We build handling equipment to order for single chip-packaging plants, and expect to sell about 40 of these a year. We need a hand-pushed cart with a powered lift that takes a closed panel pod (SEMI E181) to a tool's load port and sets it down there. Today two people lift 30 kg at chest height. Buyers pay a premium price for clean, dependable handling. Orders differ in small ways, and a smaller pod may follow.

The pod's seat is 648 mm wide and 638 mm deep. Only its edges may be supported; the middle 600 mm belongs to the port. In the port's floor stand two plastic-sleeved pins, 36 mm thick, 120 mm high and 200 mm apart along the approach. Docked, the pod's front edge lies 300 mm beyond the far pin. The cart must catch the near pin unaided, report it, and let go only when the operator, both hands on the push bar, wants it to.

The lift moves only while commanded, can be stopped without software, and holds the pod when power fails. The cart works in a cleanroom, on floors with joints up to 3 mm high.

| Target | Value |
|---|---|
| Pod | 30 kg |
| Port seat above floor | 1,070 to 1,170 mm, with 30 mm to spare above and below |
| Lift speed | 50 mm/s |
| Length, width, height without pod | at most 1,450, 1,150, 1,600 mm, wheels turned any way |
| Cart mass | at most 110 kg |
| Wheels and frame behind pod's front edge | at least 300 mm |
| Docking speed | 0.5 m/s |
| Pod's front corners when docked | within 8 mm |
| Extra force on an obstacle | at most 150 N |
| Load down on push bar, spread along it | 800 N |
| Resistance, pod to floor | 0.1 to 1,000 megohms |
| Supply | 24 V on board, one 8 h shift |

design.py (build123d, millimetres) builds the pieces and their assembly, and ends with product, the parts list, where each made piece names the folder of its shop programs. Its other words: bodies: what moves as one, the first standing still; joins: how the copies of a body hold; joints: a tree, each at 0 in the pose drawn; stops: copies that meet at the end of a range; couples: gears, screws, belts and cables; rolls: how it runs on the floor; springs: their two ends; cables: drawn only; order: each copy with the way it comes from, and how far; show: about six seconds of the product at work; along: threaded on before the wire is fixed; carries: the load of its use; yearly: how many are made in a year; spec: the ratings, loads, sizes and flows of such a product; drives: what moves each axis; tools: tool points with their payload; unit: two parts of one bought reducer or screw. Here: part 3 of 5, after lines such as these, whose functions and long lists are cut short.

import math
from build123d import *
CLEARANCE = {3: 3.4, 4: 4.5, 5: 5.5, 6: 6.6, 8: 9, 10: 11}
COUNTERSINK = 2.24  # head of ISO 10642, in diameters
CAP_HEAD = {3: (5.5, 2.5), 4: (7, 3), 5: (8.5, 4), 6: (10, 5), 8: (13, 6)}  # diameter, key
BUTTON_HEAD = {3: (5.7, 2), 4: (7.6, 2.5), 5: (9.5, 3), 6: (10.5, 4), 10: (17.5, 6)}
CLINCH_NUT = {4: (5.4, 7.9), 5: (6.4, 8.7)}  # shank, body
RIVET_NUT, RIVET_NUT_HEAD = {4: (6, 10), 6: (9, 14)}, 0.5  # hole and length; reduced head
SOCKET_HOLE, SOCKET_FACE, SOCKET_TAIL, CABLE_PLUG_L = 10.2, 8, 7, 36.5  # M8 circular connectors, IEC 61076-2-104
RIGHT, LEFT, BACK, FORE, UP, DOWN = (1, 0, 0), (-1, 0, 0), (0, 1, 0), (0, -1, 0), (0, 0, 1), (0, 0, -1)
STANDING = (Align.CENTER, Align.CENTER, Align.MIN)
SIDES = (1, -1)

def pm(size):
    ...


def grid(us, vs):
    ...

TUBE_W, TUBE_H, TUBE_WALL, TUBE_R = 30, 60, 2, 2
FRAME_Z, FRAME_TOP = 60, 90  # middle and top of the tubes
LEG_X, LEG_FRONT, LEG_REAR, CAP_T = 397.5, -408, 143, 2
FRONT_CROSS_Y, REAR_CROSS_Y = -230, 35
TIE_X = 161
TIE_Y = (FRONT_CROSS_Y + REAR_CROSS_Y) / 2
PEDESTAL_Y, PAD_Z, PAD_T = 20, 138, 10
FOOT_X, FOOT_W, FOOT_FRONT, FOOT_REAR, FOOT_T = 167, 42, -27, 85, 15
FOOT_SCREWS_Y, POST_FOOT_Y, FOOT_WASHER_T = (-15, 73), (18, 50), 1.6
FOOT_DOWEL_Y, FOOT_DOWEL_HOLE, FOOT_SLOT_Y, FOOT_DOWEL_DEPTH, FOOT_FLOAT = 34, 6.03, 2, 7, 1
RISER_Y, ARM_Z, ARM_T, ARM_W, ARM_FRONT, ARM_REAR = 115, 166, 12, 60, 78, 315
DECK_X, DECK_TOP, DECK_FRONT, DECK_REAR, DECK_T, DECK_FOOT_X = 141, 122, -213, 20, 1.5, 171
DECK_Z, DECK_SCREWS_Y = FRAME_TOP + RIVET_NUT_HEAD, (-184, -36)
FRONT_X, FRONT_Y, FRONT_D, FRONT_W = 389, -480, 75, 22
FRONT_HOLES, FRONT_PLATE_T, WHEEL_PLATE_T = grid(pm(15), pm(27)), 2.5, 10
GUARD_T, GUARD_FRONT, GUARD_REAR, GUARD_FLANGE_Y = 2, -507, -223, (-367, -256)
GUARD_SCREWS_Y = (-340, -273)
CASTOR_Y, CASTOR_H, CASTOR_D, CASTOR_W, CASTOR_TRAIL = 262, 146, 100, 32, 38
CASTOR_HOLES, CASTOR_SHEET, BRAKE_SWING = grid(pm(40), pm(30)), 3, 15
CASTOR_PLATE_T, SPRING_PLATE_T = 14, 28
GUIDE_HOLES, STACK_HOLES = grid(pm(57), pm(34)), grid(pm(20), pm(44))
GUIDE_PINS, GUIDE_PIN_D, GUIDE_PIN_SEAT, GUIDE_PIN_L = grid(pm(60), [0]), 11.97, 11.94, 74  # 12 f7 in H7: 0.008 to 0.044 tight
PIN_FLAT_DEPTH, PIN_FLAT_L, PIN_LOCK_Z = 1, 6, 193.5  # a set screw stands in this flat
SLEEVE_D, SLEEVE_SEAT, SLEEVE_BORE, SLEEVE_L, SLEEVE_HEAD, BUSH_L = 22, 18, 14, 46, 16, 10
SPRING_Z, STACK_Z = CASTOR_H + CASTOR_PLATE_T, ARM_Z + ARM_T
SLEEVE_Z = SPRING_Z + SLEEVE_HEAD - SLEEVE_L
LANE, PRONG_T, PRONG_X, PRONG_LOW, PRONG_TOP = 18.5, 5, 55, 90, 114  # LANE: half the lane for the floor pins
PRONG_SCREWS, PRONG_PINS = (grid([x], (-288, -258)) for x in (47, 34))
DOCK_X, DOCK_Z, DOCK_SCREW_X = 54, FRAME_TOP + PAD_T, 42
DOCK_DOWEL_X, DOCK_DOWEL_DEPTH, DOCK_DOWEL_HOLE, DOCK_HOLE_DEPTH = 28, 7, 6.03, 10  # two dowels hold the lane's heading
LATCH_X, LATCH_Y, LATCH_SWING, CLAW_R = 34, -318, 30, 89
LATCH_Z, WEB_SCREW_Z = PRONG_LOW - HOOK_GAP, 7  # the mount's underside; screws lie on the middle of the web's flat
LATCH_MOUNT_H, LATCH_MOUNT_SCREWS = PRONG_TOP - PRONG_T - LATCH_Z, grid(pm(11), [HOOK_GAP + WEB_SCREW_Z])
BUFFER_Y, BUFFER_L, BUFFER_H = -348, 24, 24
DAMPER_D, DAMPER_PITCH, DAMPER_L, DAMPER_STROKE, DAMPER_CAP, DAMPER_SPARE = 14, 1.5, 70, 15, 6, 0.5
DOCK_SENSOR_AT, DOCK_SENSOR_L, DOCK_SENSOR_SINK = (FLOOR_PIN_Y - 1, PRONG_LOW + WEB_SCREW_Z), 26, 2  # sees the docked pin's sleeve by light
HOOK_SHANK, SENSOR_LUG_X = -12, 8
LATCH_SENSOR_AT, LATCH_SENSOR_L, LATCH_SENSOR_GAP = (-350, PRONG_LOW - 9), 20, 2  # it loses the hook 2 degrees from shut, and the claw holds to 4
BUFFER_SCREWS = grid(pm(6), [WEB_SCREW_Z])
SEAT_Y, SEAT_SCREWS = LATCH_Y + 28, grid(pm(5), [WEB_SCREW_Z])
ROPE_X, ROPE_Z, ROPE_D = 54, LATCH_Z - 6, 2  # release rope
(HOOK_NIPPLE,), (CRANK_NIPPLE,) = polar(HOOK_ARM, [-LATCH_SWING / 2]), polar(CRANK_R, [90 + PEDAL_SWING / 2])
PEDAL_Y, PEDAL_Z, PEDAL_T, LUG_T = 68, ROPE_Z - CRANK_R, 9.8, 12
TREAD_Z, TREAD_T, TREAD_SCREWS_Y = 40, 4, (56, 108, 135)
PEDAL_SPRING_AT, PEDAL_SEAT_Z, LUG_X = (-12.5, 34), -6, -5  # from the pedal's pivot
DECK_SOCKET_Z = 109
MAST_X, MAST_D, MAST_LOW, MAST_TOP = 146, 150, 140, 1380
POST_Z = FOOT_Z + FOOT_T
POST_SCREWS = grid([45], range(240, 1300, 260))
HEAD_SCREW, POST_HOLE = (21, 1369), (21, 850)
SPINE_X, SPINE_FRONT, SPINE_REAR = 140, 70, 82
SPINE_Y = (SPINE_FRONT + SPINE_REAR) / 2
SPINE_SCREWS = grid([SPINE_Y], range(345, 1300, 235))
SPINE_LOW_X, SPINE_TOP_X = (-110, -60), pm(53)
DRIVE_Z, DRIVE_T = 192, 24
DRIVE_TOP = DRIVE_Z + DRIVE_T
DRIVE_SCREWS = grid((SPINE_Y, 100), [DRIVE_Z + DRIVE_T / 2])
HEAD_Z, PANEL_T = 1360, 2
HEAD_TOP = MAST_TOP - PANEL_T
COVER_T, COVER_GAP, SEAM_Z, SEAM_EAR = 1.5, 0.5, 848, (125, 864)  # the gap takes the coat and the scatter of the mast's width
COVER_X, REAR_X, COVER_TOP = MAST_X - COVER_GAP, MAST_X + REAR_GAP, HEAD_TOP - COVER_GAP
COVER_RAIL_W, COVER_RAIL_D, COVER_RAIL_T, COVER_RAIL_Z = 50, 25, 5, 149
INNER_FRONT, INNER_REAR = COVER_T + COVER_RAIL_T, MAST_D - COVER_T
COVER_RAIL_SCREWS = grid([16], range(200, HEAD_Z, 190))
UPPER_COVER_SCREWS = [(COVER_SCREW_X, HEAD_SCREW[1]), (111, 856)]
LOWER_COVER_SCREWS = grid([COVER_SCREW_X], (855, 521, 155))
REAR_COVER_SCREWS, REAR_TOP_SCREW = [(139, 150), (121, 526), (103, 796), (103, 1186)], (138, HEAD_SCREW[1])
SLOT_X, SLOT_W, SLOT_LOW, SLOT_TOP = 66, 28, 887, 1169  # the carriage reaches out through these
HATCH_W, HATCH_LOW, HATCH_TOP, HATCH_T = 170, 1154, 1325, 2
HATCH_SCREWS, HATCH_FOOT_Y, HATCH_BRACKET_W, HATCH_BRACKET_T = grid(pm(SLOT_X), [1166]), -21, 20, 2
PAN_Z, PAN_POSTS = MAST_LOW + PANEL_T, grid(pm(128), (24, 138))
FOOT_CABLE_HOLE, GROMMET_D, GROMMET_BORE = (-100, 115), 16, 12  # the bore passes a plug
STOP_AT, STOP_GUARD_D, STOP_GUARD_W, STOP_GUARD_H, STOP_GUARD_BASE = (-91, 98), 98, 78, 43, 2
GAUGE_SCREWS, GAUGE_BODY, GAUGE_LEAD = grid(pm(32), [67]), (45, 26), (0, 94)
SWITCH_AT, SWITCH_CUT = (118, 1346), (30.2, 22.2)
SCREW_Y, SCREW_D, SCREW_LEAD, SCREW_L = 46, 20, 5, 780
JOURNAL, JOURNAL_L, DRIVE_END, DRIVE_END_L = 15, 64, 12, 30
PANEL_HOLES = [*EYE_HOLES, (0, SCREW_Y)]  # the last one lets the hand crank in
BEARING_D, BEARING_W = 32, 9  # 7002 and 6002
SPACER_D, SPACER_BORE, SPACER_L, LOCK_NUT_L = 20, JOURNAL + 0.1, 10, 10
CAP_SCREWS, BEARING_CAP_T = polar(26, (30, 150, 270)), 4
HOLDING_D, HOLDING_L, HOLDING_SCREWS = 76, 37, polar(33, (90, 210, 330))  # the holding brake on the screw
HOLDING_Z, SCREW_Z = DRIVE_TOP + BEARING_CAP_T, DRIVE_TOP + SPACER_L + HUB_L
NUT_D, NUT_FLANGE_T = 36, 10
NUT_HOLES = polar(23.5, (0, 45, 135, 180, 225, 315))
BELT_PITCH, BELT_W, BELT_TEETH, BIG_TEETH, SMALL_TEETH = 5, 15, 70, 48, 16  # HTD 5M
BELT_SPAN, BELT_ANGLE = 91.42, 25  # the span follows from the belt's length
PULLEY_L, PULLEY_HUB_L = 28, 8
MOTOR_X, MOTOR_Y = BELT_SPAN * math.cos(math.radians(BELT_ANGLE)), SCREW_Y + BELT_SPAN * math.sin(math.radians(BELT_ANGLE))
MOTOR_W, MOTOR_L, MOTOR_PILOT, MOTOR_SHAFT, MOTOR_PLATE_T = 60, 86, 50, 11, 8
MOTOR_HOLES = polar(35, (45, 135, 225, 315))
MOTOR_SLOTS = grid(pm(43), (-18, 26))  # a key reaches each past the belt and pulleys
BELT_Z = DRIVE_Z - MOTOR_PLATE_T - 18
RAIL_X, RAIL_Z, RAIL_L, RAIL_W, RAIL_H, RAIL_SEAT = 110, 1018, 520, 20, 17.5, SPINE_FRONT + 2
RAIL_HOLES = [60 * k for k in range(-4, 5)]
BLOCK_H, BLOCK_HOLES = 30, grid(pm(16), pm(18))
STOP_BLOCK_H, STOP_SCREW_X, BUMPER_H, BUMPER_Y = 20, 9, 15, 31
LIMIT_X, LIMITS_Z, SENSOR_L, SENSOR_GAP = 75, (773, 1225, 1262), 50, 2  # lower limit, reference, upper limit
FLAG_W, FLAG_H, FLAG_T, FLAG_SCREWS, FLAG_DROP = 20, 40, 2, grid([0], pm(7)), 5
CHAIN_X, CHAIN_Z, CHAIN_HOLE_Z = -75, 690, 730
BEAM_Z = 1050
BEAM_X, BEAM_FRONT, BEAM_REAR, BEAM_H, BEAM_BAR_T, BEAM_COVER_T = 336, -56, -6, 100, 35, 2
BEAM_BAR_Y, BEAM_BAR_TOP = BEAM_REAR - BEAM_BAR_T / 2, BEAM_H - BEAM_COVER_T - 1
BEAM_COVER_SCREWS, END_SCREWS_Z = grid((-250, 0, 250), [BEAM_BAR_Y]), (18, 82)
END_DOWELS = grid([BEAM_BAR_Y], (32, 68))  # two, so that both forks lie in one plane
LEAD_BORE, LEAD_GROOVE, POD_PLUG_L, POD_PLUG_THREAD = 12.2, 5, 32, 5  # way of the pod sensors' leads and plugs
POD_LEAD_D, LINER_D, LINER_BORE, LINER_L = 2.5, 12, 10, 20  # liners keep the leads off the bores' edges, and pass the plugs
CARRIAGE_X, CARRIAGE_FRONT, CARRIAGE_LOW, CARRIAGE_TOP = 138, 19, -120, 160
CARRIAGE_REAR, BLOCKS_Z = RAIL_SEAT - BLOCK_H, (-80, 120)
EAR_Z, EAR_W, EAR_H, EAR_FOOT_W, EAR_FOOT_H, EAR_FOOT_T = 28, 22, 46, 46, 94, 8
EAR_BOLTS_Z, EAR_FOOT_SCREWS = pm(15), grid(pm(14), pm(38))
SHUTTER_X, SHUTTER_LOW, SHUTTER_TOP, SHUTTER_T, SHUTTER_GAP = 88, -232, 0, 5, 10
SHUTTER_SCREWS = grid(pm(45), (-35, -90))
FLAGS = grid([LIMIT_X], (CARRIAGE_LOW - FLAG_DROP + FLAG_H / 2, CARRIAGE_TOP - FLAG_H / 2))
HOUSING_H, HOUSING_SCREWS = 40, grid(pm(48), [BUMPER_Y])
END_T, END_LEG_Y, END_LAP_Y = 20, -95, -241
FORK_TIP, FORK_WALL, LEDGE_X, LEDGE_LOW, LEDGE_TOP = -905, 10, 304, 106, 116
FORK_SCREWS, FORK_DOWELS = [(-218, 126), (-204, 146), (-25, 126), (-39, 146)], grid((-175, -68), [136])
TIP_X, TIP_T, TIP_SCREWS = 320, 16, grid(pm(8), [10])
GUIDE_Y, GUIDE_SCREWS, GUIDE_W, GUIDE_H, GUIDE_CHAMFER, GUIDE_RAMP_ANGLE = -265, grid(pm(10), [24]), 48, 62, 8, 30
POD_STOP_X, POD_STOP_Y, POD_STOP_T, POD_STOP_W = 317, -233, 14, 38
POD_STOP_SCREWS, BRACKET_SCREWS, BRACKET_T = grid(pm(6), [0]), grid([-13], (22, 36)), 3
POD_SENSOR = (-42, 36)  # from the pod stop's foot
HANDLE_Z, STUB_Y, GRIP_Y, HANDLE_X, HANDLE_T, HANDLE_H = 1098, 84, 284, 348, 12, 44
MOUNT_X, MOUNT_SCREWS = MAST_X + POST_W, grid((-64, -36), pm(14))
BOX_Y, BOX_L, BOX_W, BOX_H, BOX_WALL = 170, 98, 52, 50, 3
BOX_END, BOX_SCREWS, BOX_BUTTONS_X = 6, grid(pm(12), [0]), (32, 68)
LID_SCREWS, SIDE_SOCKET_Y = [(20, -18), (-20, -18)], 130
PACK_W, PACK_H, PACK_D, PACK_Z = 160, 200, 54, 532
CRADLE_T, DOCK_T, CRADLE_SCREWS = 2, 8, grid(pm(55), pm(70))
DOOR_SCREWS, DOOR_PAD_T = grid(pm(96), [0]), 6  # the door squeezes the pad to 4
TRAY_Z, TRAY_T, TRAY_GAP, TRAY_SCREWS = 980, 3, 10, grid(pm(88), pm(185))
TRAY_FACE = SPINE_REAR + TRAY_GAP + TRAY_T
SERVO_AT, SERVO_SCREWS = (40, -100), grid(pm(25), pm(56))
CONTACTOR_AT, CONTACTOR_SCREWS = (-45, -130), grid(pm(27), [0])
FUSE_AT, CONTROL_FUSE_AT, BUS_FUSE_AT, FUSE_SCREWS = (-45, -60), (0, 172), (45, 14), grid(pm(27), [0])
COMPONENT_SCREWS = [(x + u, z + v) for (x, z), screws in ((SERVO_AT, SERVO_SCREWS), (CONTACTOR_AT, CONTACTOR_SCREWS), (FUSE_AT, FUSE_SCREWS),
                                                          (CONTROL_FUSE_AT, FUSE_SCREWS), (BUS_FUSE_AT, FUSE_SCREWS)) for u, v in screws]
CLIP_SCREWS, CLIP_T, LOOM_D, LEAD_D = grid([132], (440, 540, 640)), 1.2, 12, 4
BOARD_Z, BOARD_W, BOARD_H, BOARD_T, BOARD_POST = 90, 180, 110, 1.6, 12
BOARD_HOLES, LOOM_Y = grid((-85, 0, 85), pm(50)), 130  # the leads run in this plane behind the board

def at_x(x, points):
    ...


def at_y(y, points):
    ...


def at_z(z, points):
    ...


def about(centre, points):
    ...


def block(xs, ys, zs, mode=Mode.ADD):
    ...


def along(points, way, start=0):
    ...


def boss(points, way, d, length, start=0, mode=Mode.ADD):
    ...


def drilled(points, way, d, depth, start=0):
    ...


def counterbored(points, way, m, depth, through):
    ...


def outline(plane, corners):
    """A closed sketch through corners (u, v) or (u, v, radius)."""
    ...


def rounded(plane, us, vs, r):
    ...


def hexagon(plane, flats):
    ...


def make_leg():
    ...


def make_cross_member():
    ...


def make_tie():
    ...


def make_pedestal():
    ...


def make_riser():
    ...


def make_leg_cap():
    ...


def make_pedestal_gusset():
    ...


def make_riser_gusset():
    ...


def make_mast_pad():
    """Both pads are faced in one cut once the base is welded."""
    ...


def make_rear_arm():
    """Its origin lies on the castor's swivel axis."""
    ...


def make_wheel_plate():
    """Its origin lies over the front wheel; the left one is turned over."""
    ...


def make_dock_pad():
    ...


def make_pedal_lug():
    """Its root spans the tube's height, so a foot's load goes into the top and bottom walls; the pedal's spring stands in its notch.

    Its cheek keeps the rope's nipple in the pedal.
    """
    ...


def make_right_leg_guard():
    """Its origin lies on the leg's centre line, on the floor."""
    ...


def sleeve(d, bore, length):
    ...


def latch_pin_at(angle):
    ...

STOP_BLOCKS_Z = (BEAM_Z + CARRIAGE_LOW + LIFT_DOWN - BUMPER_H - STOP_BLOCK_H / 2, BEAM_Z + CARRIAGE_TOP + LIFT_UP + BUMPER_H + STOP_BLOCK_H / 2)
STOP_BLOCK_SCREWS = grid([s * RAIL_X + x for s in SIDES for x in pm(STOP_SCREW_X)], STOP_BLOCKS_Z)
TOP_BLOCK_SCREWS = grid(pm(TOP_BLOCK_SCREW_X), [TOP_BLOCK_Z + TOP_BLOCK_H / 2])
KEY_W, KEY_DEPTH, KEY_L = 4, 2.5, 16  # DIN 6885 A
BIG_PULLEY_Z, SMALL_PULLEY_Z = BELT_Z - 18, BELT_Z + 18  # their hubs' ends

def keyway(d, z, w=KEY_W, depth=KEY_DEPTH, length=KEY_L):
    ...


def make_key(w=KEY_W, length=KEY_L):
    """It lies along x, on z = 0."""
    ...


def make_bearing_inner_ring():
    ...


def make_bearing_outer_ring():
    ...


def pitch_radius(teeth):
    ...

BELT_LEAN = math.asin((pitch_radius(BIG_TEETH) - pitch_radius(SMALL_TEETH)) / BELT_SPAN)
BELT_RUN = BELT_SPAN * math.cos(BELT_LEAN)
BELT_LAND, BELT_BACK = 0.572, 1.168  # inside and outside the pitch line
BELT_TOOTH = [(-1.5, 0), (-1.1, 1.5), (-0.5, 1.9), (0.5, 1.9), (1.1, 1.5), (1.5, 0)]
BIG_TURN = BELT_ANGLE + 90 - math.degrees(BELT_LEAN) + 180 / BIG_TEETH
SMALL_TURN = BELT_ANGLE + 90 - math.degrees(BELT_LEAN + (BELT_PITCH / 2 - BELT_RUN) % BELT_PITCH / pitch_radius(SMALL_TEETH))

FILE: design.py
def pulley(teeth, hub, bore, set_screw):
    """The hub's end lies on z = 0; the keyway points along x and the set screw along y."""
    r = pitch_radius(teeth) - BELT_LAND
    groove = outline(Plane.XY, [(0.3, 1.65), (-2.16, 1.5, 1.2), (-2.16, -1.5, 1.2), (0.3, -1.65)])
    with BuildPart() as toothed:
        with BuildSketch(Plane.XY.offset(PULLEY_HUB_L)):
            Circle(r)
            with PolarLocations(r, teeth):
                add(groove, mode=Mode.SUBTRACT)
        extrude(amount=PULLEY_L - PULLEY_HUB_L)
        boss([(0, 0, PULLEY_HUB_L), (0, 0, PULLEY_L - 1.5)], UP, round(2 * r + 5), 1.5)
        Cylinder(hub / 2, PULLEY_HUB_L, align=STANDING)
        Hole(bore / 2)
        block((0, bore / 2 + 1.8), pm(KEY_W / 2), (0, PULLEY_L), Mode.SUBTRACT)
        drilled([(0, 0, PULLEY_HUB_L / 2)], BACK, set_screw, hub / 2)
    return toothed.part


def make_screw_pulley():
    return pulley(BIG_TEETH, 36, DRIVE_END, 5)


def make_motor_pulley():
    return pulley(SMALL_TEETH, 22, MOTOR_SHAFT, 4)


def belt_point(s, h):
    """The point s along the belt, clockwise from the top of the screw's pulley, and h outside its pitch line."""
    big, small, a = pitch_radius(BIG_TEETH), pitch_radius(SMALL_TEETH), BELT_LEAN
    wrap = small * (math.pi - 2 * a)
    if s < BELT_RUN:
        return (big + h) * math.sin(a) + s * math.cos(a), (big + h) * math.cos(a) - s * math.sin(a)
    s -= BELT_RUN
    if s < wrap:
        turn = math.pi / 2 - a - s / small
        return BELT_SPAN + (small + h) * math.cos(turn), (small + h) * math.sin(turn)
    s -= wrap
    if s < BELT_RUN:
        return BELT_SPAN + (small + h) * math.sin(a) - s * math.cos(a), -(small + h) * math.cos(a) - s * math.sin(a)
    turn = a - math.pi / 2 - (s - BELT_RUN) / big
    return (big + h) * math.cos(turn), (big + h) * math.sin(turn)


def make_belt():
    (x0, y0), (x1, y1) = belt_point(0, BELT_BACK), belt_point(BELT_RUN, BELT_BACK)
    with BuildPart() as belt:
        with BuildSketch():
            with BuildLine():
                Line((x0, y0), (x1, y1))
                ThreePointArc((x1, y1), (BELT_SPAN + pitch_radius(SMALL_TEETH) + BELT_BACK, 0), (x1, -y1))
                Line((x1, -y1), (x0, -y0))
                ThreePointArc((x0, -y0), (-pitch_radius(BIG_TEETH) - BELT_BACK, 0), (x0, y0))
            make_face()
            inside = [belt_point((k + 0.5) * BELT_PITCH + s, -BELT_LAND - depth) for k in range(BELT_TEETH) for s, depth in BELT_TOOTH]
            Polygon(*inside[::-1], align=None, mode=Mode.SUBTRACT)
        extrude(amount=BELT_W / 2, both=True)
    return belt.part


def make_motor():
    """Flange, stator and encoder, with the sockets for power and feedback; the flange's face lies on z = 0."""
    with BuildPart() as motor:
        extrude(rounded(Plane.XY, pm(MOTOR_W / 2), pm(MOTOR_W / 2), 4), 10, UP)
        extrude(rounded(Plane.XY.offset(10), pm(MOTOR_W / 2), pm(MOTOR_W / 2), 14), 52, UP)
        boss([(0, 0, 62)], UP, 52, MOTOR_L - 62)
        boss([(0, 0, 0)], DOWN, MOTOR_PILOT - 0.02, 3)
        block(pm(11), (20, 42), (44, 62))
        block(pm(9), (20, 38), (66, 81))
        drilled(at_z(0, MOTOR_HOLES), UP, 5, 10)
        drilled([(0, 0, -3)], UP, MOTOR_SHAFT + 0.1, 60)
    return motor.part


def make_motor_shaft():
    with BuildPart() as shaft:
        boss([(0, 0, -30)], UP, MOTOR_SHAFT, 86.9)
        chamfer(shaft.edges().sort_by(Axis.Z)[0], 0.5)
        keyway(MOTOR_SHAFT, BELT_Z + 6 - DRIVE_Z)
    return shaft.part


def rail_section(play):
    w, waist, h = RAIL_W / 2 + play, 7.3 + play, RAIL_H + play
    half = [(w, play), (w, -8), (waist, -10), (waist, -12), (w, -14), (w, 1 - h), (w - 1, -h)]
    return outline(Plane.XY, half + [(-x, y) for x, y in half[::-1]])


def make_rail():
    with BuildPart() as rail:
        extrude(rail_section(0), RAIL_L / 2, both=True)
        drilled(at_y(0, grid([0], RAIL_HOLES)), FORE, 6, RAIL_H)
        drilled(at_y(-RAIL_H, grid([0], RAIL_HOLES)), BACK, 9.5, 8.5)
    return rail.part


def make_rail_block():
    with BuildPart() as slider:
        block(pm(22), (-BLOCK_H, -4.6), pm(25.25))
        block(pm(21.3), (1.3 - BLOCK_H, -4.6), pm(38.75))  # end caps with their wipers
        extrude(rail_section(0.15), 40, both=True, mode=Mode.SUBTRACT)
        drilled(at_y(-BLOCK_H, BLOCK_HOLES), BACK, 5, 6)
    return slider.part


def make_bumper():
    with BuildPart() as bumper:
        Cylinder(10, BUMPER_H, align=STANDING)
        fillet(bumper.edges().sort_by(Axis.Z)[-1], 2)
        boss([(0, 0, 0)], DOWN, 6, 18)
    return bumper.part


def make_chain_end():
    """End bracket of the cable chain; its base lies on y = 0."""
    with BuildPart() as end:
        block(pm(8), (-12, 0), (-22, 7))
        block(pm(6), (-12, -3), (-8, 7), Mode.SUBTRACT)
        block(pm(6), (-10.5, -1.5), (-22, -8), Mode.SUBTRACT)
        drilled([(0, 0, 0)], FORE, CLEARANCE[4], 3)
    return end.part


def make_chain_carrier():
    """The chain's moving end; its base lies on z = 0."""
    with BuildPart() as end:
        block((-8, 8), (-11, 10), (-3, 0))
        block((-8, 8), (-11, -5), (-22, -3))
        drilled([(0, 0, 0)], DOWN, CLEARANCE[4], 3)
    return end.part


# ================================================================ bought: electrics
STOP_RISE, STOP_TRAVEL, STOP_TERMINALS = 39, 5, grid(pm(5), pm(14))
BUTTON = dict(d=19, head=22, head_h=2, button=14.5, rise=3, travel=2.5, thread_l=16, depth=30, tabs=(-4.75, 0, 4.75), tab_l=7, flats=22)
RESET = dict(d=12, head=14, head_h=1.5, button=9, rise=2, travel=1.5, thread_l=12, depth=18, tabs=(-2.5, 2.5), tab_l=5, flats=14)
ROCKER_TILT, ROCKER_PIVOT, SWITCH_TABS, SWITCH_DEPTH = 8, 1.1, grid((0, 10), pm(5.5)), 26


def make_proximity_sensor():
    """Its sensing face lies on z = 0."""
    with BuildPart() as sensor:
        Cylinder(6, SENSOR_L - 3, align=STANDING)
        Cylinder(4.5, SENSOR_L, align=STANDING)
    return sensor.part


def make_dock_sensor(length):
    """Its sensing face lies on z = 0."""
    with BuildPart() as sensor:
        Cylinder(4, length - 2, align=STANDING)
        Cylinder(3, length, align=STANDING)
    return sensor.part


def make_pod_plug():
    """Screws onto the sensor's tail, which ends on z = 0."""
    with BuildPart() as cordset:
        boss([(0, 0, -POD_PLUG_THREAD)], UP, 9.7, POD_PLUG_L - 8)
        boss([(0, 0, 0)], UP, 6, POD_PLUG_L - POD_PLUG_THREAD)
        drilled([(0, 0, 0)], DOWN, 8, POD_PLUG_THREAD)
        drilled([(0, 0, 0)], UP, POD_LEAD_D, POD_PLUG_L - POD_PLUG_THREAD)  # it is moulded round its lead
    return cordset.part


def make_socket():
    """Fitted from behind; its flange lies on the panel's back, at z = 0."""
    with BuildPart() as socket:
        boss([(0, 0, -SOCKET_TAIL)], UP, 10, SOCKET_TAIL + SOCKET_FACE)
        chamfer(socket.edges().sort_by(Axis.Z)[-1], 0.4)
        boss([(0, 0, 0)], DOWN, 13, 2)
        drilled([(0, 0, SOCKET_FACE)], DOWN, 8, 7)
        boss([(0, 0, 0)], UP, 5.4, SOCKET_FACE - 0.5)  # keyed insert
    return socket.part


def make_socket_nut():
    with BuildPart() as nut:
        extrude(hexagon(Plane.XY.offset(COVER_T), 12), 2.5, UP)
        drilled([(0, 0, COVER_T)], UP, 10.08, 2.5)
    return nut.part


def make_cable_plug():
    with BuildPart() as cable_plug:
        boss([(0, 0, SOCKET_FACE + 11)], UP, 12.5, CABLE_PLUG_L - 11)
        chamfer(cable_plug.edges().sort_by(Axis.Z)[-1], 2)
        boss([(0, 0, SOCKET_FACE)], UP, 10, 11)
        boss([(0, 0, SOCKET_FACE)], DOWN, 8, 6.5)
        drilled([(0, 0, SOCKET_FACE)], DOWN, 5.5, 6.5)
    return cable_plug.part


def make_pod_sensor():
    """Its collar seats on z = 0; it looks along z."""
    with BuildPart() as sensor:
        extrude(hexagon(Plane.XY, 12), 3, UP)
        boss([(0, 0, -14)], UP, 8, 26)
    return sensor.part


def make_stop_button_body():
    with BuildPart() as body:
        Cylinder(14.75, 11, align=STANDING)
        fillet(body.edges().group_by(Axis.Z)[-1], 1.2)
        boss([(0, 0, 0)], DOWN, 22, 13)
        drilled([(0, 0, 11)], DOWN, 18.34, 6)
    return body.part


def make_stop_button_head():
    with BuildPart() as head:
        boss([(0, 0, STOP_RISE)], DOWN, 40, 19)
        fillet(head.edges().group_by(Axis.Z)[-1], 9.5)
        fillet(head.edges().group_by(Axis.Z)[0], 1.5)
        boss([(0, 0, 10.2)], UP, 18.04, 26)
        with BuildSketch(Plane.XY.offset(STOP_RISE)):  # arrows that show the way to release it
            for angle in (0, 120, 240):
                SlotArc(CenterArc((0, 0), 7.6, angle, 60), 1.4)
                with Locations(Rot(0, 0, angle) * Pos(7.6, 0) * Rot(0, 0, 30)):
                    RegularPolygon(2.8, 3)
        extrude(amount=-0.7, mode=Mode.SUBTRACT)
    return head.part


def make_stop_button_nut():
    with BuildPart() as nut:
        boss([(0, 0, -PANEL_T)], DOWN, 29, 6)
        with PolarLocations(14.5, 12):
            Cylinder(1.45, 20, mode=Mode.SUBTRACT)
        drilled([(0, 0, 0)], DOWN, 22, 8)
    return nut.part


def make_stop_button_contacts():
    with BuildPart() as contacts:
        extrude(rounded(Plane.XY.offset(-13), pm(14.75), pm(14.75), 2), 6, DOWN)
        for s in SIDES:
            block((s * 0.15, s * 9.85), pm(19), (-47, -19))
        for x, y in grid(pm(5), pm(19)):  # wire entries
            block((x - 2.25, x + 2.25), (y - 6, y + 6), (-41.25, -36.75), Mode.SUBTRACT)
        drilled(at_z(-47, STOP_TERMINALS), UP, 6.5, 3)
        boss(at_z(-46, STOP_TERMINALS), UP, 5.5, 2.4)
    return contacts.part


def push_button_body(d, head, head_h, button, rise, travel, thread_l, depth, tabs, tab_l, flats):
    with BuildPart() as body:
        Cylinder(head / 2, head_h, align=STANDING)
        chamfer(body.edges().sort_by(Axis.Z)[-1], 0.8)
        boss([(0, 0, 0)], DOWN, d, thread_l)
        boss([(0, 0, 0)], DOWN, d - 2, depth)
        for x in tabs:
            block((x - 0.25, x + 0.25), pm(1.1 if d < 14 else 1.4), (-depth - tab_l, -depth))
        drilled([(0, 0, head_h)], DOWN, button + 0.2, 2.6 + travel)
    return body.part


def push_button_cap(head_h, button, rise, **_):
    with BuildPart() as cap:
        boss([(0, 0, head_h - 2.5)], UP, button, 2.5 + rise)
        fillet(cap.edges().sort_by(Axis.Z)[-1], 0.25)
    return cap.part


def panel_nut(d, flats, **_):
    with BuildPart() as nut:
        extrude(hexagon(Plane.XY.offset(-PANEL_T), flats), 3, DOWN)
        drilled([(0, 0, 0)], DOWN, d + 0.08, PANEL_T + 3)
    return nut.part


def make_ready_lamp_body():
    with BuildPart() as body:
        Cylinder(7, 2, align=STANDING)
        chamfer(body.edges().sort_by(Axis.Z)[-1], 0.6)
        boss([(0, 0, 0)], DOWN, 12, 14)
        boss([(0, 0, 0)], DOWN, 10, RESET["depth"])
        for x in RESET["tabs"]:
            block((x - 0.25, x + 0.25), pm(1.1), (-RESET["depth"] - RESET["tab_l"], -RESET["depth"]))
        drilled([(0, 0, 2)], DOWN, 10, 4)
    return body.part


def make_ready_lamp_lens():
    with BuildPart() as lens:
        boss([(0, 0, -2)], UP, 10, 6.5)
        fillet(lens.edges().sort_by(Axis.Z)[-1], 2)
    return lens.part


def make_main_switch():
    with BuildPart() as housing:
        extrude(rounded(Plane.XY, pm(16), pm(12.5), 1), 2.2, UP)
        block(pm(14.95), pm(10.95), (-17, 0))
        for s in SIDES:  # snap wedges
            extrude(outline(Plane.XZ, [(s * 14.9, -0.8), (s * 15.65, -3.4), (s * 14.9, -11)]), 4.9, both=True)
        block(pm(13.95), pm(10.25), (-5.7, 3), Mode.SUBTRACT)
        drilled([(0, -10.7, ROCKER_PIVOT)], BACK, 1.3, 21.4)
        for x, y in SWITCH_TABS:
            block((x - 0.4, x + 0.4), (y - 3.15, y + 3.15), (-SWITCH_DEPTH, -17))
    return housing.part


def make_main_switch_rocker():
    """Drawn off."""
    r, top = 13.8, 1.4
    high = top + r * math.tan(math.radians(ROCKER_TILT))
    with BuildPart() as rocker:
        with BuildSketch(Plane.XZ.rotated((0, -ROCKER_TILT, 0)).shift_origin((0, 0, ROCKER_PIVOT))):
            Circle(r)
            Polygon((0, top), (-r, high), (-r, -2), (r, -2), (r, high), align=None, mode=Mode.INTERSECT)
        extrude(amount=10.1, both=True)
        boss([(0, -10.65, ROCKER_PIVOT)], BACK, 1.2, 21.3)
    return rocker.part


def make_battery_gauge():
    with BuildPart() as gauge:
        extrude(rounded(Plane.XY, pm(24), pm(14.5), 1.5), 2, UP)
        block(pm(GAUGE_BODY[0] / 2), pm(GAUGE_BODY[1] / 2), (-9, 0))
        block(pm(19), pm(10), (1.6, 2), Mode.SUBTRACT)
        for s in SIDES:  # snap wedges
            extrude(outline(Plane.XZ, [(s * 22.4, -2.6), (s * 23.2, -4), (s * 22.4, -8.5)]), 4, both=True)
    return gauge.part


def make_gland():
    with BuildPart() as gland:
        extrude(hexagon(Plane.XY, 15), 3.5, UP)
        boss([(0, 0, -8)], UP, 12, 14)
        boss([(0, 0, 5.5)], UP, 16.7, 16.5)
        chamfer(gland.edges().sort_by(Axis.Z)[-1], 2.3)
        Hole(2.6)
    return gland.part


def make_grommet():
    flange = 2
    with BuildPart() as ring:
        boss(at_x(0, grid([0], (0, -PANEL_T - flange))), UP, GROMMET_D + 4, flange)
        fillet(ring.edges().filter_by(GeomType.CIRCLE), 0.4 * flange)
        boss([(0, 0, 0)], DOWN, GROMMET_D, PANEL_T)
        Hole(GROMMET_BORE / 2)
    return ring.part


def make_battery_dock():
    with BuildPart() as dock:
        extrude(rounded(Plane.XZ, pm(68), pm(85), 6), DOCK_T, BACK)
        block(pm(25), (DOCK_T, DOCK_T + 12), (45, 65))  # keyed blind-mate plug
        counterbored(at_y(DOCK_T, CRADLE_SCREWS), FORE, 5, 5.5, DOCK_T)
    return dock.part


def make_battery_pack():
    with BuildPart() as pack:
        extrude(rounded(Plane.XZ, pm(PACK_W / 2), pm(PACK_H / 2), 6), PACK_D, BACK)
        block(pm(25.1), (0, 12.2), (44.9, 65.1), Mode.SUBTRACT)
        block(pm(45), (PACK_D - 20, PACK_D), (55, 80), Mode.SUBTRACT)  # finger grip
    return pack.part


def make_servo_drive():
    with BuildPart() as drive:
        block(pm(38), (0, 3), pm(62))
        block(pm(38), (3, 30), pm(50))
        for x in range(-30, 31, 10):
            block((x - 1, x + 1), (30, 38), pm(50))
        for s in SIDES:  # power, motor and signal terminals
            block((s * 38, s * 47), (8, 22), pm(35))
        drilled(at_y(0, SERVO_SCREWS), BACK, CLEARANCE[4], 3)
    return drive.part


def flanged_case(w, h, depth, screws):
    with BuildPart() as case:
        block(pm(screws[0][0] + 6), (0, 3), pm(8))
        extrude(rounded(Plane.XZ, pm(w / 2), pm(h / 2), 3), depth, BACK)
        for x, z in grid(pm(w / 4), pm(h / 2 + 3)):  # blade terminals
            block((x - 3.15, x + 3.15), (depth / 2 - 0.4, depth / 2 + 0.4), (z - 4, z + 4))
        drilled(at_y(0, screws), BACK, CLEARANCE[4], 3)
    return case.part


MIRROR_TABS = grid(pm(3.5), [35])


def make_contactor():
    with BuildPart() as contactor:
        add(flanged_case(42, 50, 42, CONTACTOR_SCREWS))
        for x, y in MIRROR_TABS:
            block((x - 1.4, x + 1.4), (y - 0.4, y + 0.4), (24, 32))
    return contactor.part


def make_fuse_holder():
    return flanged_case(40, 20, 28, FUSE_SCREWS)

# ================================================================ bought: fasteners
def make_fastener(standard):
    """A standard part by its name; a screw bears on z = 0 and points to -z."""
    kind, size = standard.split()
    d, *rest = (float(v) for v in size.lstrip("M").split("x"))
    length = rest[0] if rest else 0
    with BuildPart() as part:
        if kind in ("ISO4762", "ISO7380", "ISO10642", "ISO4026", "TAPPING"):
            boss([(0, 0, 0)], DOWN, d, length)
            chamfer(part.edges().sort_by(Axis.Z)[0], min(0.12 * d, 0.6))
            top, key = 0, d / 2
            if kind == "ISO4762":
                top, key = d, CAP_HEAD[d][1]
                Cylinder(CAP_HEAD[d][0] / 2, top, align=STANDING)
                chamfer(part.edges().sort_by(Axis.Z)[-1], d / 10)
            elif kind == "ISO7380":
                r, top, key = BUTTON_HEAD[d][0] / 2, 0.55 * d, BUTTON_HEAD[d][1]
                with BuildSketch(Plane.XZ):
                    with BuildLine():
                        Polyline((0.42 * r, top), (0, top), (0, 0), (r, 0), (r, 0.15 * top))
                        ThreePointArc((r, 0.15 * top), (0.76 * r, 0.66 * top), (0.42 * r, top))
                    make_face()
                revolve(axis=Axis.Z)
            elif kind == "ISO10642":
                with along([(0, 0, 0)], DOWN):
                    Cone(COUNTERSINK * d / 2, d / 2, (COUNTERSINK - 1) * d / 2, align=STANDING)
            elif kind == "TAPPING":
                top = 2.4
                Cylinder(2.75, top, align=STANDING)
                fillet(part.edges().sort_by(Axis.Z)[-1], 1)
            extrude(hexagon(Plane.XY.offset(top), key), 0.42 * d, DOWN, mode=Mode.SUBTRACT)
        elif kind in ("ISO4035", "ISO7040"):
            flats = {5: 8, 6: 10, 8: 13, 12: 18, 14: 21}[d]
            extrude(hexagon(Plane.XY, flats), d / 2 if kind == "ISO4035" else 4.7, UP)
            if kind == "ISO7040":
                Cylinder(3.7, 6.2, align=STANDING)
            Hole(d / 2)
        elif kind == "ISO2338":
            Cylinder(d / 2, length, align=STANDING)
            chamfer(part.edges().filter_by(GeomType.CIRCLE), d / 10)
        elif kind == "ISO7089":
            add(sleeve(2 * d, 1.05 * d, d / 5))
        elif kind == "STANDOFF":
            add(sleeve(4.2, d, length))
        elif kind == "CLINCH":
            Cylinder(CLINCH_NUT[d][1] / 2, 2, align=STANDING)
            boss([(0, 0, 0)], DOWN, CLINCH_NUT[d][0], 0.9)
            Hole(d / 2)
    return part.part


def shoulder_screw(length):
    """ISO 7379, shoulder 8, thread M6; the shoulder seats on z = 0."""
    with BuildPart() as screw:
        Cylinder(3.98, length, align=STANDING)
        boss([(0, 0, length)], UP, 13, 5.5)
        chamfer(screw.edges().sort_by(Axis.Z)[-1], 0.5)
        extrude(hexagon(Plane.XY.offset(length + 5.5), 4), 3.3, DOWN, mode=Mode.SUBTRACT)
        boss([(0, 0, 0)], DOWN, 6, 11)
    return screw.part


def spring_pin(length):
    """ISO 8752, 5 heavy, as it sits in its hole; it runs down from z = 0."""
    with BuildPart() as pin:
        with Locations((0, 0, -length / 2)):
            Cylinder(2.5, length)
            chamfer(pin.edges().filter_by(GeomType.CIRCLE), 1, 0.5)
            Cylinder(1.5, length, mode=Mode.SUBTRACT)
        block(pm(0.3), (-5, 0), (-length, 0), Mode.SUBTRACT)
    return pin.part


def make_rivet_nut(m):  # once set it has a folded collar behind the tube's wall
    d, length = RIVET_NUT[m]
    with BuildPart() as nut:
        Cylinder(d / 2 + 0.5, RIVET_NUT_HEAD, align=STANDING)
        boss([(0, 0, 0)], DOWN, d, length)
        chamfer(nut.edges().sort_by(Axis.Z)[0], 0.4)
        Hole(m / 2)
        drilled([(0, 0, RIVET_NUT_HEAD)], DOWN, m + 0.7, 6)
    return nut.part


def clip_reach(d):
    """From a P-clip's screw to the middle of its loop."""
    return d / 2 + 8


def p_clip(d):
    centre = (-clip_reach(d), d / 2 + CLIP_T)
    with BuildPart() as clip:
        block((centre[0], 5), pm(5), (0, 2 * CLIP_T))
        boss(at_y(-5, [centre]), BACK, d + 2 * CLIP_T, 10)
        drilled(at_y(-5, [centre]), BACK, d, 10)
        drilled([(0, 0, 0)], UP, 4.4, 2 * CLIP_T)
    return clip.part


def make_pan_post():
    with BuildPart() as post:
        extrude(hexagon(Plane.XY, 7), DRIVE_Z - PAN_Z, UP)
        boss([(0, 0, 0)], DOWN, 4, 8)
        drilled([(0, 0, DRIVE_Z - PAN_Z)], DOWN, 4, 10)
    return post.part


def make_thumb_screw():
    with BuildPart() as screw:
        boss([(0, 0, 0)], DOWN, 4, 8)
        Cylinder(4, 6, align=STANDING)
        boss([(0, 0, 6)], UP, 16, 3.5)
    return screw.part


# ================================================================ where the small parts sit: (point, way in)
def row(points, way, origin=(0, 0, 0)):
    return [(p, way) for p in about(origin, points)]


def pair(points, way, origin=(0, 0, 0)):
    right = row(points, way, origin)
    return right + [((-x, y, z), (-w[0], w[1], w[2])) for (x, y, z), w in right]


LIFT = (0, 0, BEAM_Z)
FRONT, CASTOR = (FRONT_X, FRONT_Y, FRAME_TOP), (LEG_X, CASTOR_Y, 0)
LATCH, PEDAL = (LATCH_X, LATCH_Y, LATCH_Z), (ROPE_X, PEDAL_Y, PEDAL_Z)
NIPPLES = about(LATCH, at_z(ROPE_Z - LATCH_Z, [HOOK_NIPPLE])) + about(PEDAL, at_x(0, [CRANK_NIPPLE]))
PIN_FLAT_X = GUIDE_PINS[0][0] + GUIDE_PIN_D / 2 - PIN_FLAT_DEPTH
NUT = (0, SCREW_Y, BEAM_Z + CARRIAGE_LOW - HOUSING_H)
MOTOR = (MOTOR_X, MOTOR_Y, DRIVE_Z)
POD_STOP = (POD_STOP_X, POD_STOP_Y, BEAM_Z + LEDGE_TOP)
BRACKET_Y = POD_STOP_T / 2 + BRACKET_T
BOX = (-HANDLE_X, BOX_Y, HANDLE_Z)
TRAY, PACK = (0, TRAY_FACE, TRAY_Z), (0, 0, PACK_Z)
BOARD_Y = TRAY_FACE - TRAY_T + BOARD_POST
DAMPER = (0, BUFFER_Y - BUFFER_L / 2 + DAMPER_CAP + DAMPER_SPARE, PRONG_LOW + BUFFER_H / 2)
DOCK_SENSOR, LATCH_SENSOR = (-LANE - DOCK_SENSOR_SINK, *DOCK_SENSOR_AT), (LATCH_X + HOOK_SHANK - LATCH_SENSOR_GAP, *LATCH_SENSOR_AT)
LIMIT_Y, SHUTTER_Y = CARRIAGE_REAR + FLAG_T + SENSOR_GAP, CARRIAGE_FRONT - SHUTTER_GAP - SHUTTER_T
POD_TAIL_Y = POD_STOP_T / 2 + 14
SOCKETS = [((0, DECK_FRONT + DECK_T, DECK_SOCKET_Z), BACK), ((-REAR_X, SIDE_SOCKET_Y, HANDLE_Z), RIGHT)]  # for the dock's sensors and the lift buttons
PEDAL_SPRING_ENDS = about(PEDAL, [(*PEDAL_SPRING_AT, z) for z in (PEDAL_SEAT_Z, TREAD_Z)])


def adjusters(out):
    """Seats on the rope's line, so far out from the cross members' inner faces."""
    return [((ROPE_X, y - way[1] * (TUBE_W / 2 + out), ROPE_Z), way) for y, way in ((FRONT_CROSS_Y, FORE), (REAR_CROSS_Y, BACK))]


def set_screw(axis, z, angle, r):
    out = Vector(math.cos(math.radians(angle)), math.sin(math.radians(angle)), 0)
    return [(tuple(Vector(*axis, z) + out * r), tuple(-out))]


FASTENERS = {
    # base
    "Front castor screw": ("ISO7380 M5x20", pair(at_z(WHEEL_PLATE_T, FRONT_HOLES), DOWN, FRONT)),
    "Front castor nut": ("ISO7040 M5", pair(at_z(-FRONT_PLATE_T, FRONT_HOLES), UP, FRONT)),
    "Leg guard screw": ("ISO7380 M6x10", pair(at_z(FRAME_TOP + WHEEL_PLATE_T + GUARD_T, grid([LEG_X], GUARD_SCREWS_Y)), DOWN)),
    "Spring plate screw": ("ISO4762 M6x30", pair(at_z(STACK_Z + SPRING_PLATE_T - 7, STACK_HOLES), DOWN, CASTOR)),
    "Guide pin screw": ("ISO4026 M5x8", [seat for x in pm(LEG_X) for angle in (0, 180) for seat in set_screw((x, CASTOR_Y), PIN_LOCK_Z, angle, PIN_FLAT_X + 8)]),
    "Rear castor screw": ("ISO4762 M8x16", pair(at_z(CASTOR_H - CASTOR_SHEET, CASTOR_HOLES), UP, CASTOR)),
    "Deck screw": ("ISO7380 M4x12", pair(at_z(DECK_Z + DECK_T, grid([TIE_X], DECK_SCREWS_Y)), DOWN)),
    "Gland nut": ("ISO4035 M12x1.5", row([(BOX_L, 0, 0)], RIGHT, BOX)),
    # dock
    "Dock dowel": ("ISO2338 6x16", pair([(DOCK_DOWEL_X, FRONT_CROSS_Y, DOCK_Z - DOCK_DOWEL_DEPTH)], DOWN)),
    "Dock screw": ("ISO4762 M8x16", pair([(DOCK_SCREW_X, FRONT_CROSS_Y, PRONG_TOP - 7)], DOWN)),
    "Prong screw": ("ISO4762 M6x12", pair(at_z(PRONG_TOP - PRONG_T, PRONG_SCREWS), UP)),
    "Latch mount screw": ("ISO7380 M5x12", row(at_x(LANE - LATCH_X, LATCH_MOUNT_SCREWS), RIGHT, LATCH)),
    "Dock buffer screw": ("ISO7380 M4x12", row(at_x(-LANE - PRONG_T, about((BUFFER_Y, PRONG_LOW), BUFFER_SCREWS)), RIGHT)),
    "Sunk buffer screw": ("ISO10642 M4x12", row(at_x(LANE + PRONG_T, about((BUFFER_Y, PRONG_LOW), BUFFER_SCREWS)), LEFT)),
    "Spring seat screw": ("ISO7380 M4x16", row(at_x(-LANE - PRONG_T, about((SEAT_Y, PRONG_LOW), SEAT_SCREWS)), RIGHT)),
    "Shock absorber nut": ("ISO4035 M14x1.5", row([(0, BUFFER_Y + BUFFER_L / 2, DAMPER[2])], FORE)),
    "Dock sensor nut": ("ISO4035 M8x1", row(at_x(-LANE - PRONG_T, [DOCK_SENSOR_AT]), RIGHT)),
    "Latch sensor nut": ("ISO4035 M8x1", row(at_x(SENSOR_LUG_X, [LATCH_SENSOR_AT]), RIGHT)),
    "Latch stop pin": ("ISO2338 5x24", row(at_z(-10, [latch_pin_at(LATCH_SWING / 2)]), DOWN, LATCH)),
    "Adjuster lock nut": ("ISO4035 M6", adjusters(RIVET_NUT_HEAD)),
    "Spring spigot screw": ("ISO4762 M5x6", list(zip(PEDAL_SPRING_ENDS, (DOWN, UP)))),  # their heads centre the pedal's spring
    "Tread screw": ("ISO7380 M4x12", row(at_z(TREAD_Z + TREAD_T, grid([0], TREAD_SCREWS_Y)), DOWN, PEDAL)),
    # mast
    "Mast dowel": ("ISO2338 6x16", row(at_z(PAD_Z + PAD_T - FOOT_DOWEL_DEPTH, [(FOOT_X, FOOT_DOWEL_Y), (-FOOT_X, FOOT_SLOT_Y)]), DOWN)),
    "Foot washer": ("ISO7089 M8", pair(at_z(POST_Z - 8 - FOOT_WASHER_T, grid([FOOT_X], FOOT_SCREWS_Y)), DOWN)),
    "Foot screw": ("ISO4762 M8x16", pair(at_z(POST_Z - 8, grid([FOOT_X], FOOT_SCREWS_Y)), DOWN)),
    "Post foot screw": ("ISO4762 M8x25", pair(at_z(POST_Z - FOOT_T + 9, grid([FOOT_X], POST_FOOT_Y)), UP)),
    "Post screw": ("ISO10642 M6x20", pair(at_x(SPINE_X, POST_SCREWS), RIGHT)),
    "Side plate screw": ("ISO10642 M6x16", pair(at_x(MAST_X, SPINE_SCREWS + DRIVE_SCREWS), LEFT)),
    "Drive plate screw": ("ISO4762 M6x30", row(at_z(DRIVE_Z + 7, grid(SPINE_LOW_X, [SPINE_Y])), UP)),
    "Head plate screw": ("ISO4762 M6x25", row(at_z(HEAD_TOP - 7, grid(SPINE_TOP_X, [SPINE_Y])), DOWN)),
    "Post head screw": ("ISO4762 M6x45", pair(at_x(MOUNT_X - 7, [HEAD_SCREW]), LEFT)),
    # lift drive
    "Rail screw": ("ISO4762 M5x16", pair(at_y(RAIL_SEAT - 9, about((0, RAIL_Z), grid([RAIL_X], RAIL_HOLES))), BACK)),
    "Block screw": ("ISO4762 M5x20", pair(at_y(CARRIAGE_FRONT + 8, [p for z in BLOCKS_Z for p in about((RAIL_X, z), BLOCK_HOLES)]), BACK, LIFT)),
    "Stop block screw": ("ISO4762 M6x25", row(at_y(SPINE_REAR, STOP_BLOCK_SCREWS), FORE)),
    "Top block screw": ("ISO4762 M6x25", row(at_y(SPINE_REAR, TOP_BLOCK_SCREWS), FORE)),
    "Bearing cap screw": ("ISO10642 M4x12", row(at_z(HOLDING_Z, about((0, SCREW_Y), CAP_SCREWS)), DOWN)),
    "Holding brake screw": ("ISO4762 M4x50", row(at_z(HOLDING_Z + HOLDING_L, about((0, SCREW_Y), HOLDING_SCREWS)), DOWN)),
    "Flag screw": ("ISO10642 M3x8", row(at_y(CARRIAGE_REAR + FLAG_T, [p for at in FLAGS for p in about(at, FLAG_SCREWS)]), FORE, LIFT)),
    "Ball nut screw": ("ISO4762 M6x20", row(at_z(-NUT_FLANGE_T, NUT_HOLES), UP, NUT)),
    "Nut housing screw": ("ISO4762 M6x45", row(at_z(NUT[2] + 7, HOUSING_SCREWS), UP)),
    "Motor screw": ("ISO10642 M5x16", row(at_z(-MOTOR_PLATE_T, MOTOR_HOLES), UP, MOTOR)),
    "Motor plate screw": ("ISO4762 M5x16", row(at_z(-MOTOR_PLATE_T, MOTOR_SLOTS), UP, MOTOR)),
    "Screw pulley set screw": ("ISO4026 M5x10", set_screw((0, SCREW_Y), BIG_PULLEY_Z + PULLEY_HUB_L / 2, BIG_TURN + 90, DRIVE_END / 2 + 10)),
    "Motor pulley set screw": ("ISO4026 M4x5", set_screw(MOTOR[:2], SMALL_PULLEY_Z - PULLEY_HUB_L / 2, SMALL_TURN - 90, MOTOR_SHAFT / 2 + 5)),
    "Limit sensor nut": ("ISO4035 M12x1", row(at_y(SPINE_REAR, grid([LIMIT_X], LIMITS_Z)), FORE)),
    "Chain end screw": ("ISO7380 M4x10", row([(CHAIN_X, SPINE_FRONT - 3, CHAIN_Z)], BACK)),
    "Chain carrier screw": ("ISO7380 M4x10", row([(CHAIN_X, BUMPER_Y, CARRIAGE_LOW - 3)], UP, LIFT)),
    # forks
    "Ear screw": ("ISO10642 M6x20", pair(at_y(CARRIAGE_FRONT - EAR_FOOT_T, about((SLOT_X, EAR_Z), EAR_FOOT_SCREWS)), BACK, LIFT)),
    "Shutter screw": ("ISO10642 M5x25", row(at_y(SHUTTER_Y, SHUTTER_SCREWS), BACK, LIFT)),
    "Beam screw": ("ISO4762 M8x35", pair(at_y(BEAM_REAR - BEAM_BAR_T + 10, about((SLOT_X, EAR_Z), grid([0], EAR_BOLTS_Z))), BACK, LIFT)),
    "Beam cover screw": ("ISO7380 M4x10", row(at_z(0, BEAM_COVER_SCREWS), UP, LIFT)),
    "End plate screw": ("ISO10642 M8x35", pair(at_x(BEAM_X + END_T, grid([BEAM_BAR_Y], END_SCREWS_Z)), LEFT, LIFT)),
    "End plate dowel": ("ISO2338 6x28", pair(at_x(BEAM_X - 8, END_DOWELS), LEFT, LIFT)),
    "Fork screw": ("ISO10642 M6x20", pair(at_x(BEAM_X + END_T, FORK_SCREWS), LEFT, LIFT)),
    "Fork dowel": ("ISO2338 6x20", pair(at_x(BEAM_X, FORK_DOWELS), LEFT, LIFT)),
    "Tip locator screw": ("ISO10642 M4x25", pair(at_z(LEDGE_TOP + TIP_T, about((TIP_X, FORK_TIP), TIP_SCREWS)), DOWN, LIFT)),
    "Side guide screw": ("ISO10642 M4x20", pair(at_x(BEAM_X + FORK_WALL, about((GUIDE_Y, LEDGE_TOP), GUIDE_SCREWS)), LEFT, LIFT)),
    "Pod stop screw": ("ISO10642 M4x20", pair(at_z(LEDGE_LOW - LEDGE_TOP, POD_STOP_SCREWS), UP, POD_STOP)),
    "Sensor bracket screw": ("ISO4762 M3x10", pair(at_y(BRACKET_Y, BRACKET_SCREWS), FORE, POD_STOP)),
    "Pod sensor nut": ("ISO4035 M8x1", pair(at_y(BRACKET_Y, [POD_SENSOR]), FORE, POD_STOP)),
    # covers
    "Cover rail screw": ("ISO10642 M4x16", pair(at_x(MAST_X - COVER_RAIL_T, COVER_RAIL_SCREWS), RIGHT)),
    "Front cover screw": ("ISO7380 M4x8", pair(at_y(0, UPPER_COVER_SCREWS + LOWER_COVER_SCREWS), BACK)),
    "Rear cover screw": ("ISO7380 M4x8", pair(at_x(REAR_X + COVER_T, [*REAR_COVER_SCREWS, REAR_TOP_SCREW]), LEFT)),
    "Hatch nut": ("CLINCH M5", row(at_y(BEAM_REAR + HATCH_T, HATCH_SCREWS), FORE)),
    "Hatch screw": ("ISO7380 M5x6", row(at_y(BEAM_REAR - HATCH_BRACKET_T, HATCH_SCREWS), BACK)),
    "Hatch bracket screw": ("ISO7380 M5x10", pair([(SLOT_X, HATCH_FOOT_Y, BEAM_BAR_TOP + HATCH_BRACKET_T)], DOWN, LIFT)),
    "Door nut": ("CLINCH M4", row(at_y(INNER_REAR, DOOR_SCREWS), BACK, PACK)),
    "Pan screw": ("ISO7380 M4x8", row(at_z(MAST_LOW, PAN_POSTS), UP)),
    "Control plate washer": ("ISO7089 M10", row(at_z(MAST_TOP, PANEL_HOLES), DOWN)),
    "Control plate screw": ("ISO7380 M10x20", row(at_z(MAST_TOP + 2, PANEL_HOLES), DOWN)),
    "Gauge housing screw": ("TAPPING 2.9x9.5", row(at_z(HEAD_TOP, GAUGE_SCREWS), UP)),
    # handlebar
    "Handle mount screw": ("ISO10642 M8x25", pair(at_x(MOUNT_X + HANDLE_T, about((STUB_Y, HANDLE_Z), MOUNT_SCREWS)), LEFT)),
    "Handle arm screw": ("ISO10642 M8x25", pair([(HANDLE_X + HANDLE_T, GRIP_Y, HANDLE_Z)], LEFT)),
    "Button box screw": ("ISO4762 M4x12", row(at_x(BOX_END, BOX_SCREWS), LEFT, BOX)),
    "Box lid screw": ("TAPPING 2.9x9.5", row(at_x(BOX_L + 2, LID_SCREWS), LEFT, BOX)),
    # electrics
    "Cradle screw": ("ISO7380 M5x16", row(at_y(SPINE_REAR + CRADLE_T + DOCK_T - 5.5, CRADLE_SCREWS), FORE, PACK)),
    "Electrical plate screw": ("ISO4762 M5x25", row(at_y(0, TRAY_SCREWS), FORE, TRAY)),
    "Component nut": ("CLINCH M4", row(at_y(-TRAY_T, COMPONENT_SCREWS), BACK, TRAY)),
    "Component screw": ("ISO7380 M4x10", row(at_y(3, COMPONENT_SCREWS), FORE, TRAY)),
    "Clip screw": ("ISO7380 M4x10", pair(at_y(SPINE_REAR + 2 * CLIP_T, CLIP_SCREWS), FORE)),
    "Board standoff": (f"STANDOFF M3x{BOARD_POST}", row(at_y(-TRAY_T, about((0, BOARD_Z), BOARD_HOLES)), FORE, TRAY)),
    "Board screw": ("ISO7380 M3x8", row(at_y(BOARD_Y + BOARD_T, about((0, TRAY_Z + BOARD_Z), BOARD_HOLES)), FORE)),
}


def seated(piece, seats):
    return [Plane(point, z_dir=-Vector(way)).location * piece for point, way in seats]


def fitted(name):
    standard, seats = FASTENERS[name]
    return seated(make_fastener(standard), seats)


def twice(piece, x, y, z, turn=(0, 0, 0)):
    """The right copy, and the left one after a turn."""
    return [Pos(x, y, z) * piece, Pos(-x, y, z) * Rot(*turn) * piece]


def placed(piece, points):
    return [Pos(p) * piece for p in points]


OVER, ROUND = (0, 180, 0), (0, 0, 180)
LINERS = pair([(SLOT_X, y, EAR_Z) for y in (CARRIAGE_FRONT - LEAD_GROOVE, BEAM_REAR - BEAM_BAR_T + LINER_L)], BACK, LIFT)
DECK_NUTS = pair(at_z(FRAME_TOP, grid([TIE_X], DECK_SCREWS_Y)), DOWN)
GUIDES = pair(at_z(SPRING_Z, GUIDE_HOLES), DOWN, CASTOR)
SLEEVES = pair(at_z(SLEEVE_Z, GUIDE_PINS), DOWN, CASTOR)
BUSHES = pair(at_z(SLEEVE_Z, GUIDE_PINS) + at_z(SLEEVE_Z + SLEEVE_L - BUSH_L, GUIDE_PINS), DOWN, CASTOR)
BUMPERS = [((x, BUMPER_Y, z - way[2] * STOP_BLOCK_H / 2), way) for z, way in zip(STOP_BLOCKS_Z, (DOWN, UP)) for x in pm(RAIL_X)]
LIFT_BUTTONS = row(at_z(BOX_H / 2, grid(BOX_BUTTONS_X, [0])), DOWN, BOX)
STOP = (*STOP_AT, MAST_TOP + STOP_GUARD_BASE)
SWITCH = Plane((REAR_X + COVER_T, *SWITCH_AT), x_dir=BACK, z_dir=RIGHT).location
FIXED_BEARINGS = [(0, SCREW_Y, DRIVE_TOP - k * BEARING_W) for k in (1, 2)]
SPACER_Z = DRIVE_TOP - 2 * BEARING_W - SPACER_L
SCREW_AXIS, MOTOR_AXIS = Pos(0, SCREW_Y) * Rot(0, 0, BIG_TURN), Pos(MOTOR_X, MOTOR_Y) * Rot(0, 0, SMALL_TURN)

if __name__ == "__main__":
    inner_ring, outer_ring, key = make_bearing_inner_ring(), make_bearing_outer_ring(), make_key()
    spacer, grommet = sleeve(10, 5.3, TRAY_GAP), make_grommet()
    assembly = Compound(children=[
        # base frame
        *twice(make_leg(), LEG_X, (LEG_FRONT + LEG_REAR) / 2, FRAME_Z),  # Leg
        *placed(make_cross_member(), at_x(0, grid((FRONT_CROSS_Y, REAR_CROSS_Y), [FRAME_Z]))),  # Cross member
        *twice(make_tie(), TIE_X, TIE_Y, FRAME_Z),  # Tie
        *placed(make_leg_cap(), at_z(FRAME_Z, grid(pm(LEG_X), (LEG_FRONT - CAP_T / 2, LEG_REAR + CAP_T / 2)))),  # Leg cap
        *twice(make_pedestal(), TIE_X, PEDESTAL_Y, FRAME_TOP),  # Pedestal
        *twice(make_pedestal_gusset(), TIE_X + 9, PEDESTAL_Y + TUBE_H / 2, PAD_Z),  # Pedestal gusset
        *twice(make_mast_pad(), FOOT_X, 0, PAD_Z),  # Mast pad
        *twice(make_riser(), LEG_X, RISER_Y, FRAME_TOP),  # Riser
        *twice(make_riser_gusset(), LEG_X, RISER_Y + TUBE_H / 2, ARM_Z),  # Riser gusset
        *twice(make_rear_arm(), LEG_X, CASTOR_Y, ARM_Z),  # Rear arm
        *twice(make_wheel_plate(), FRONT_X, FRONT_Y, FRAME_TOP + WHEEL_PLATE_T / 2, OVER),  # Wheel plate
        Pos(0, FRONT_CROSS_Y, FRAME_TOP) * make_dock_pad(),  # Dock pad-1
        Pos(ROPE_X + LUG_X, PEDAL_Y, PEDAL_Z) * make_pedal_lug(),  # Pedal lug-1
        Pos(LEG_X, 0, 0) * make_right_leg_guard(),  # Right leg guard-1
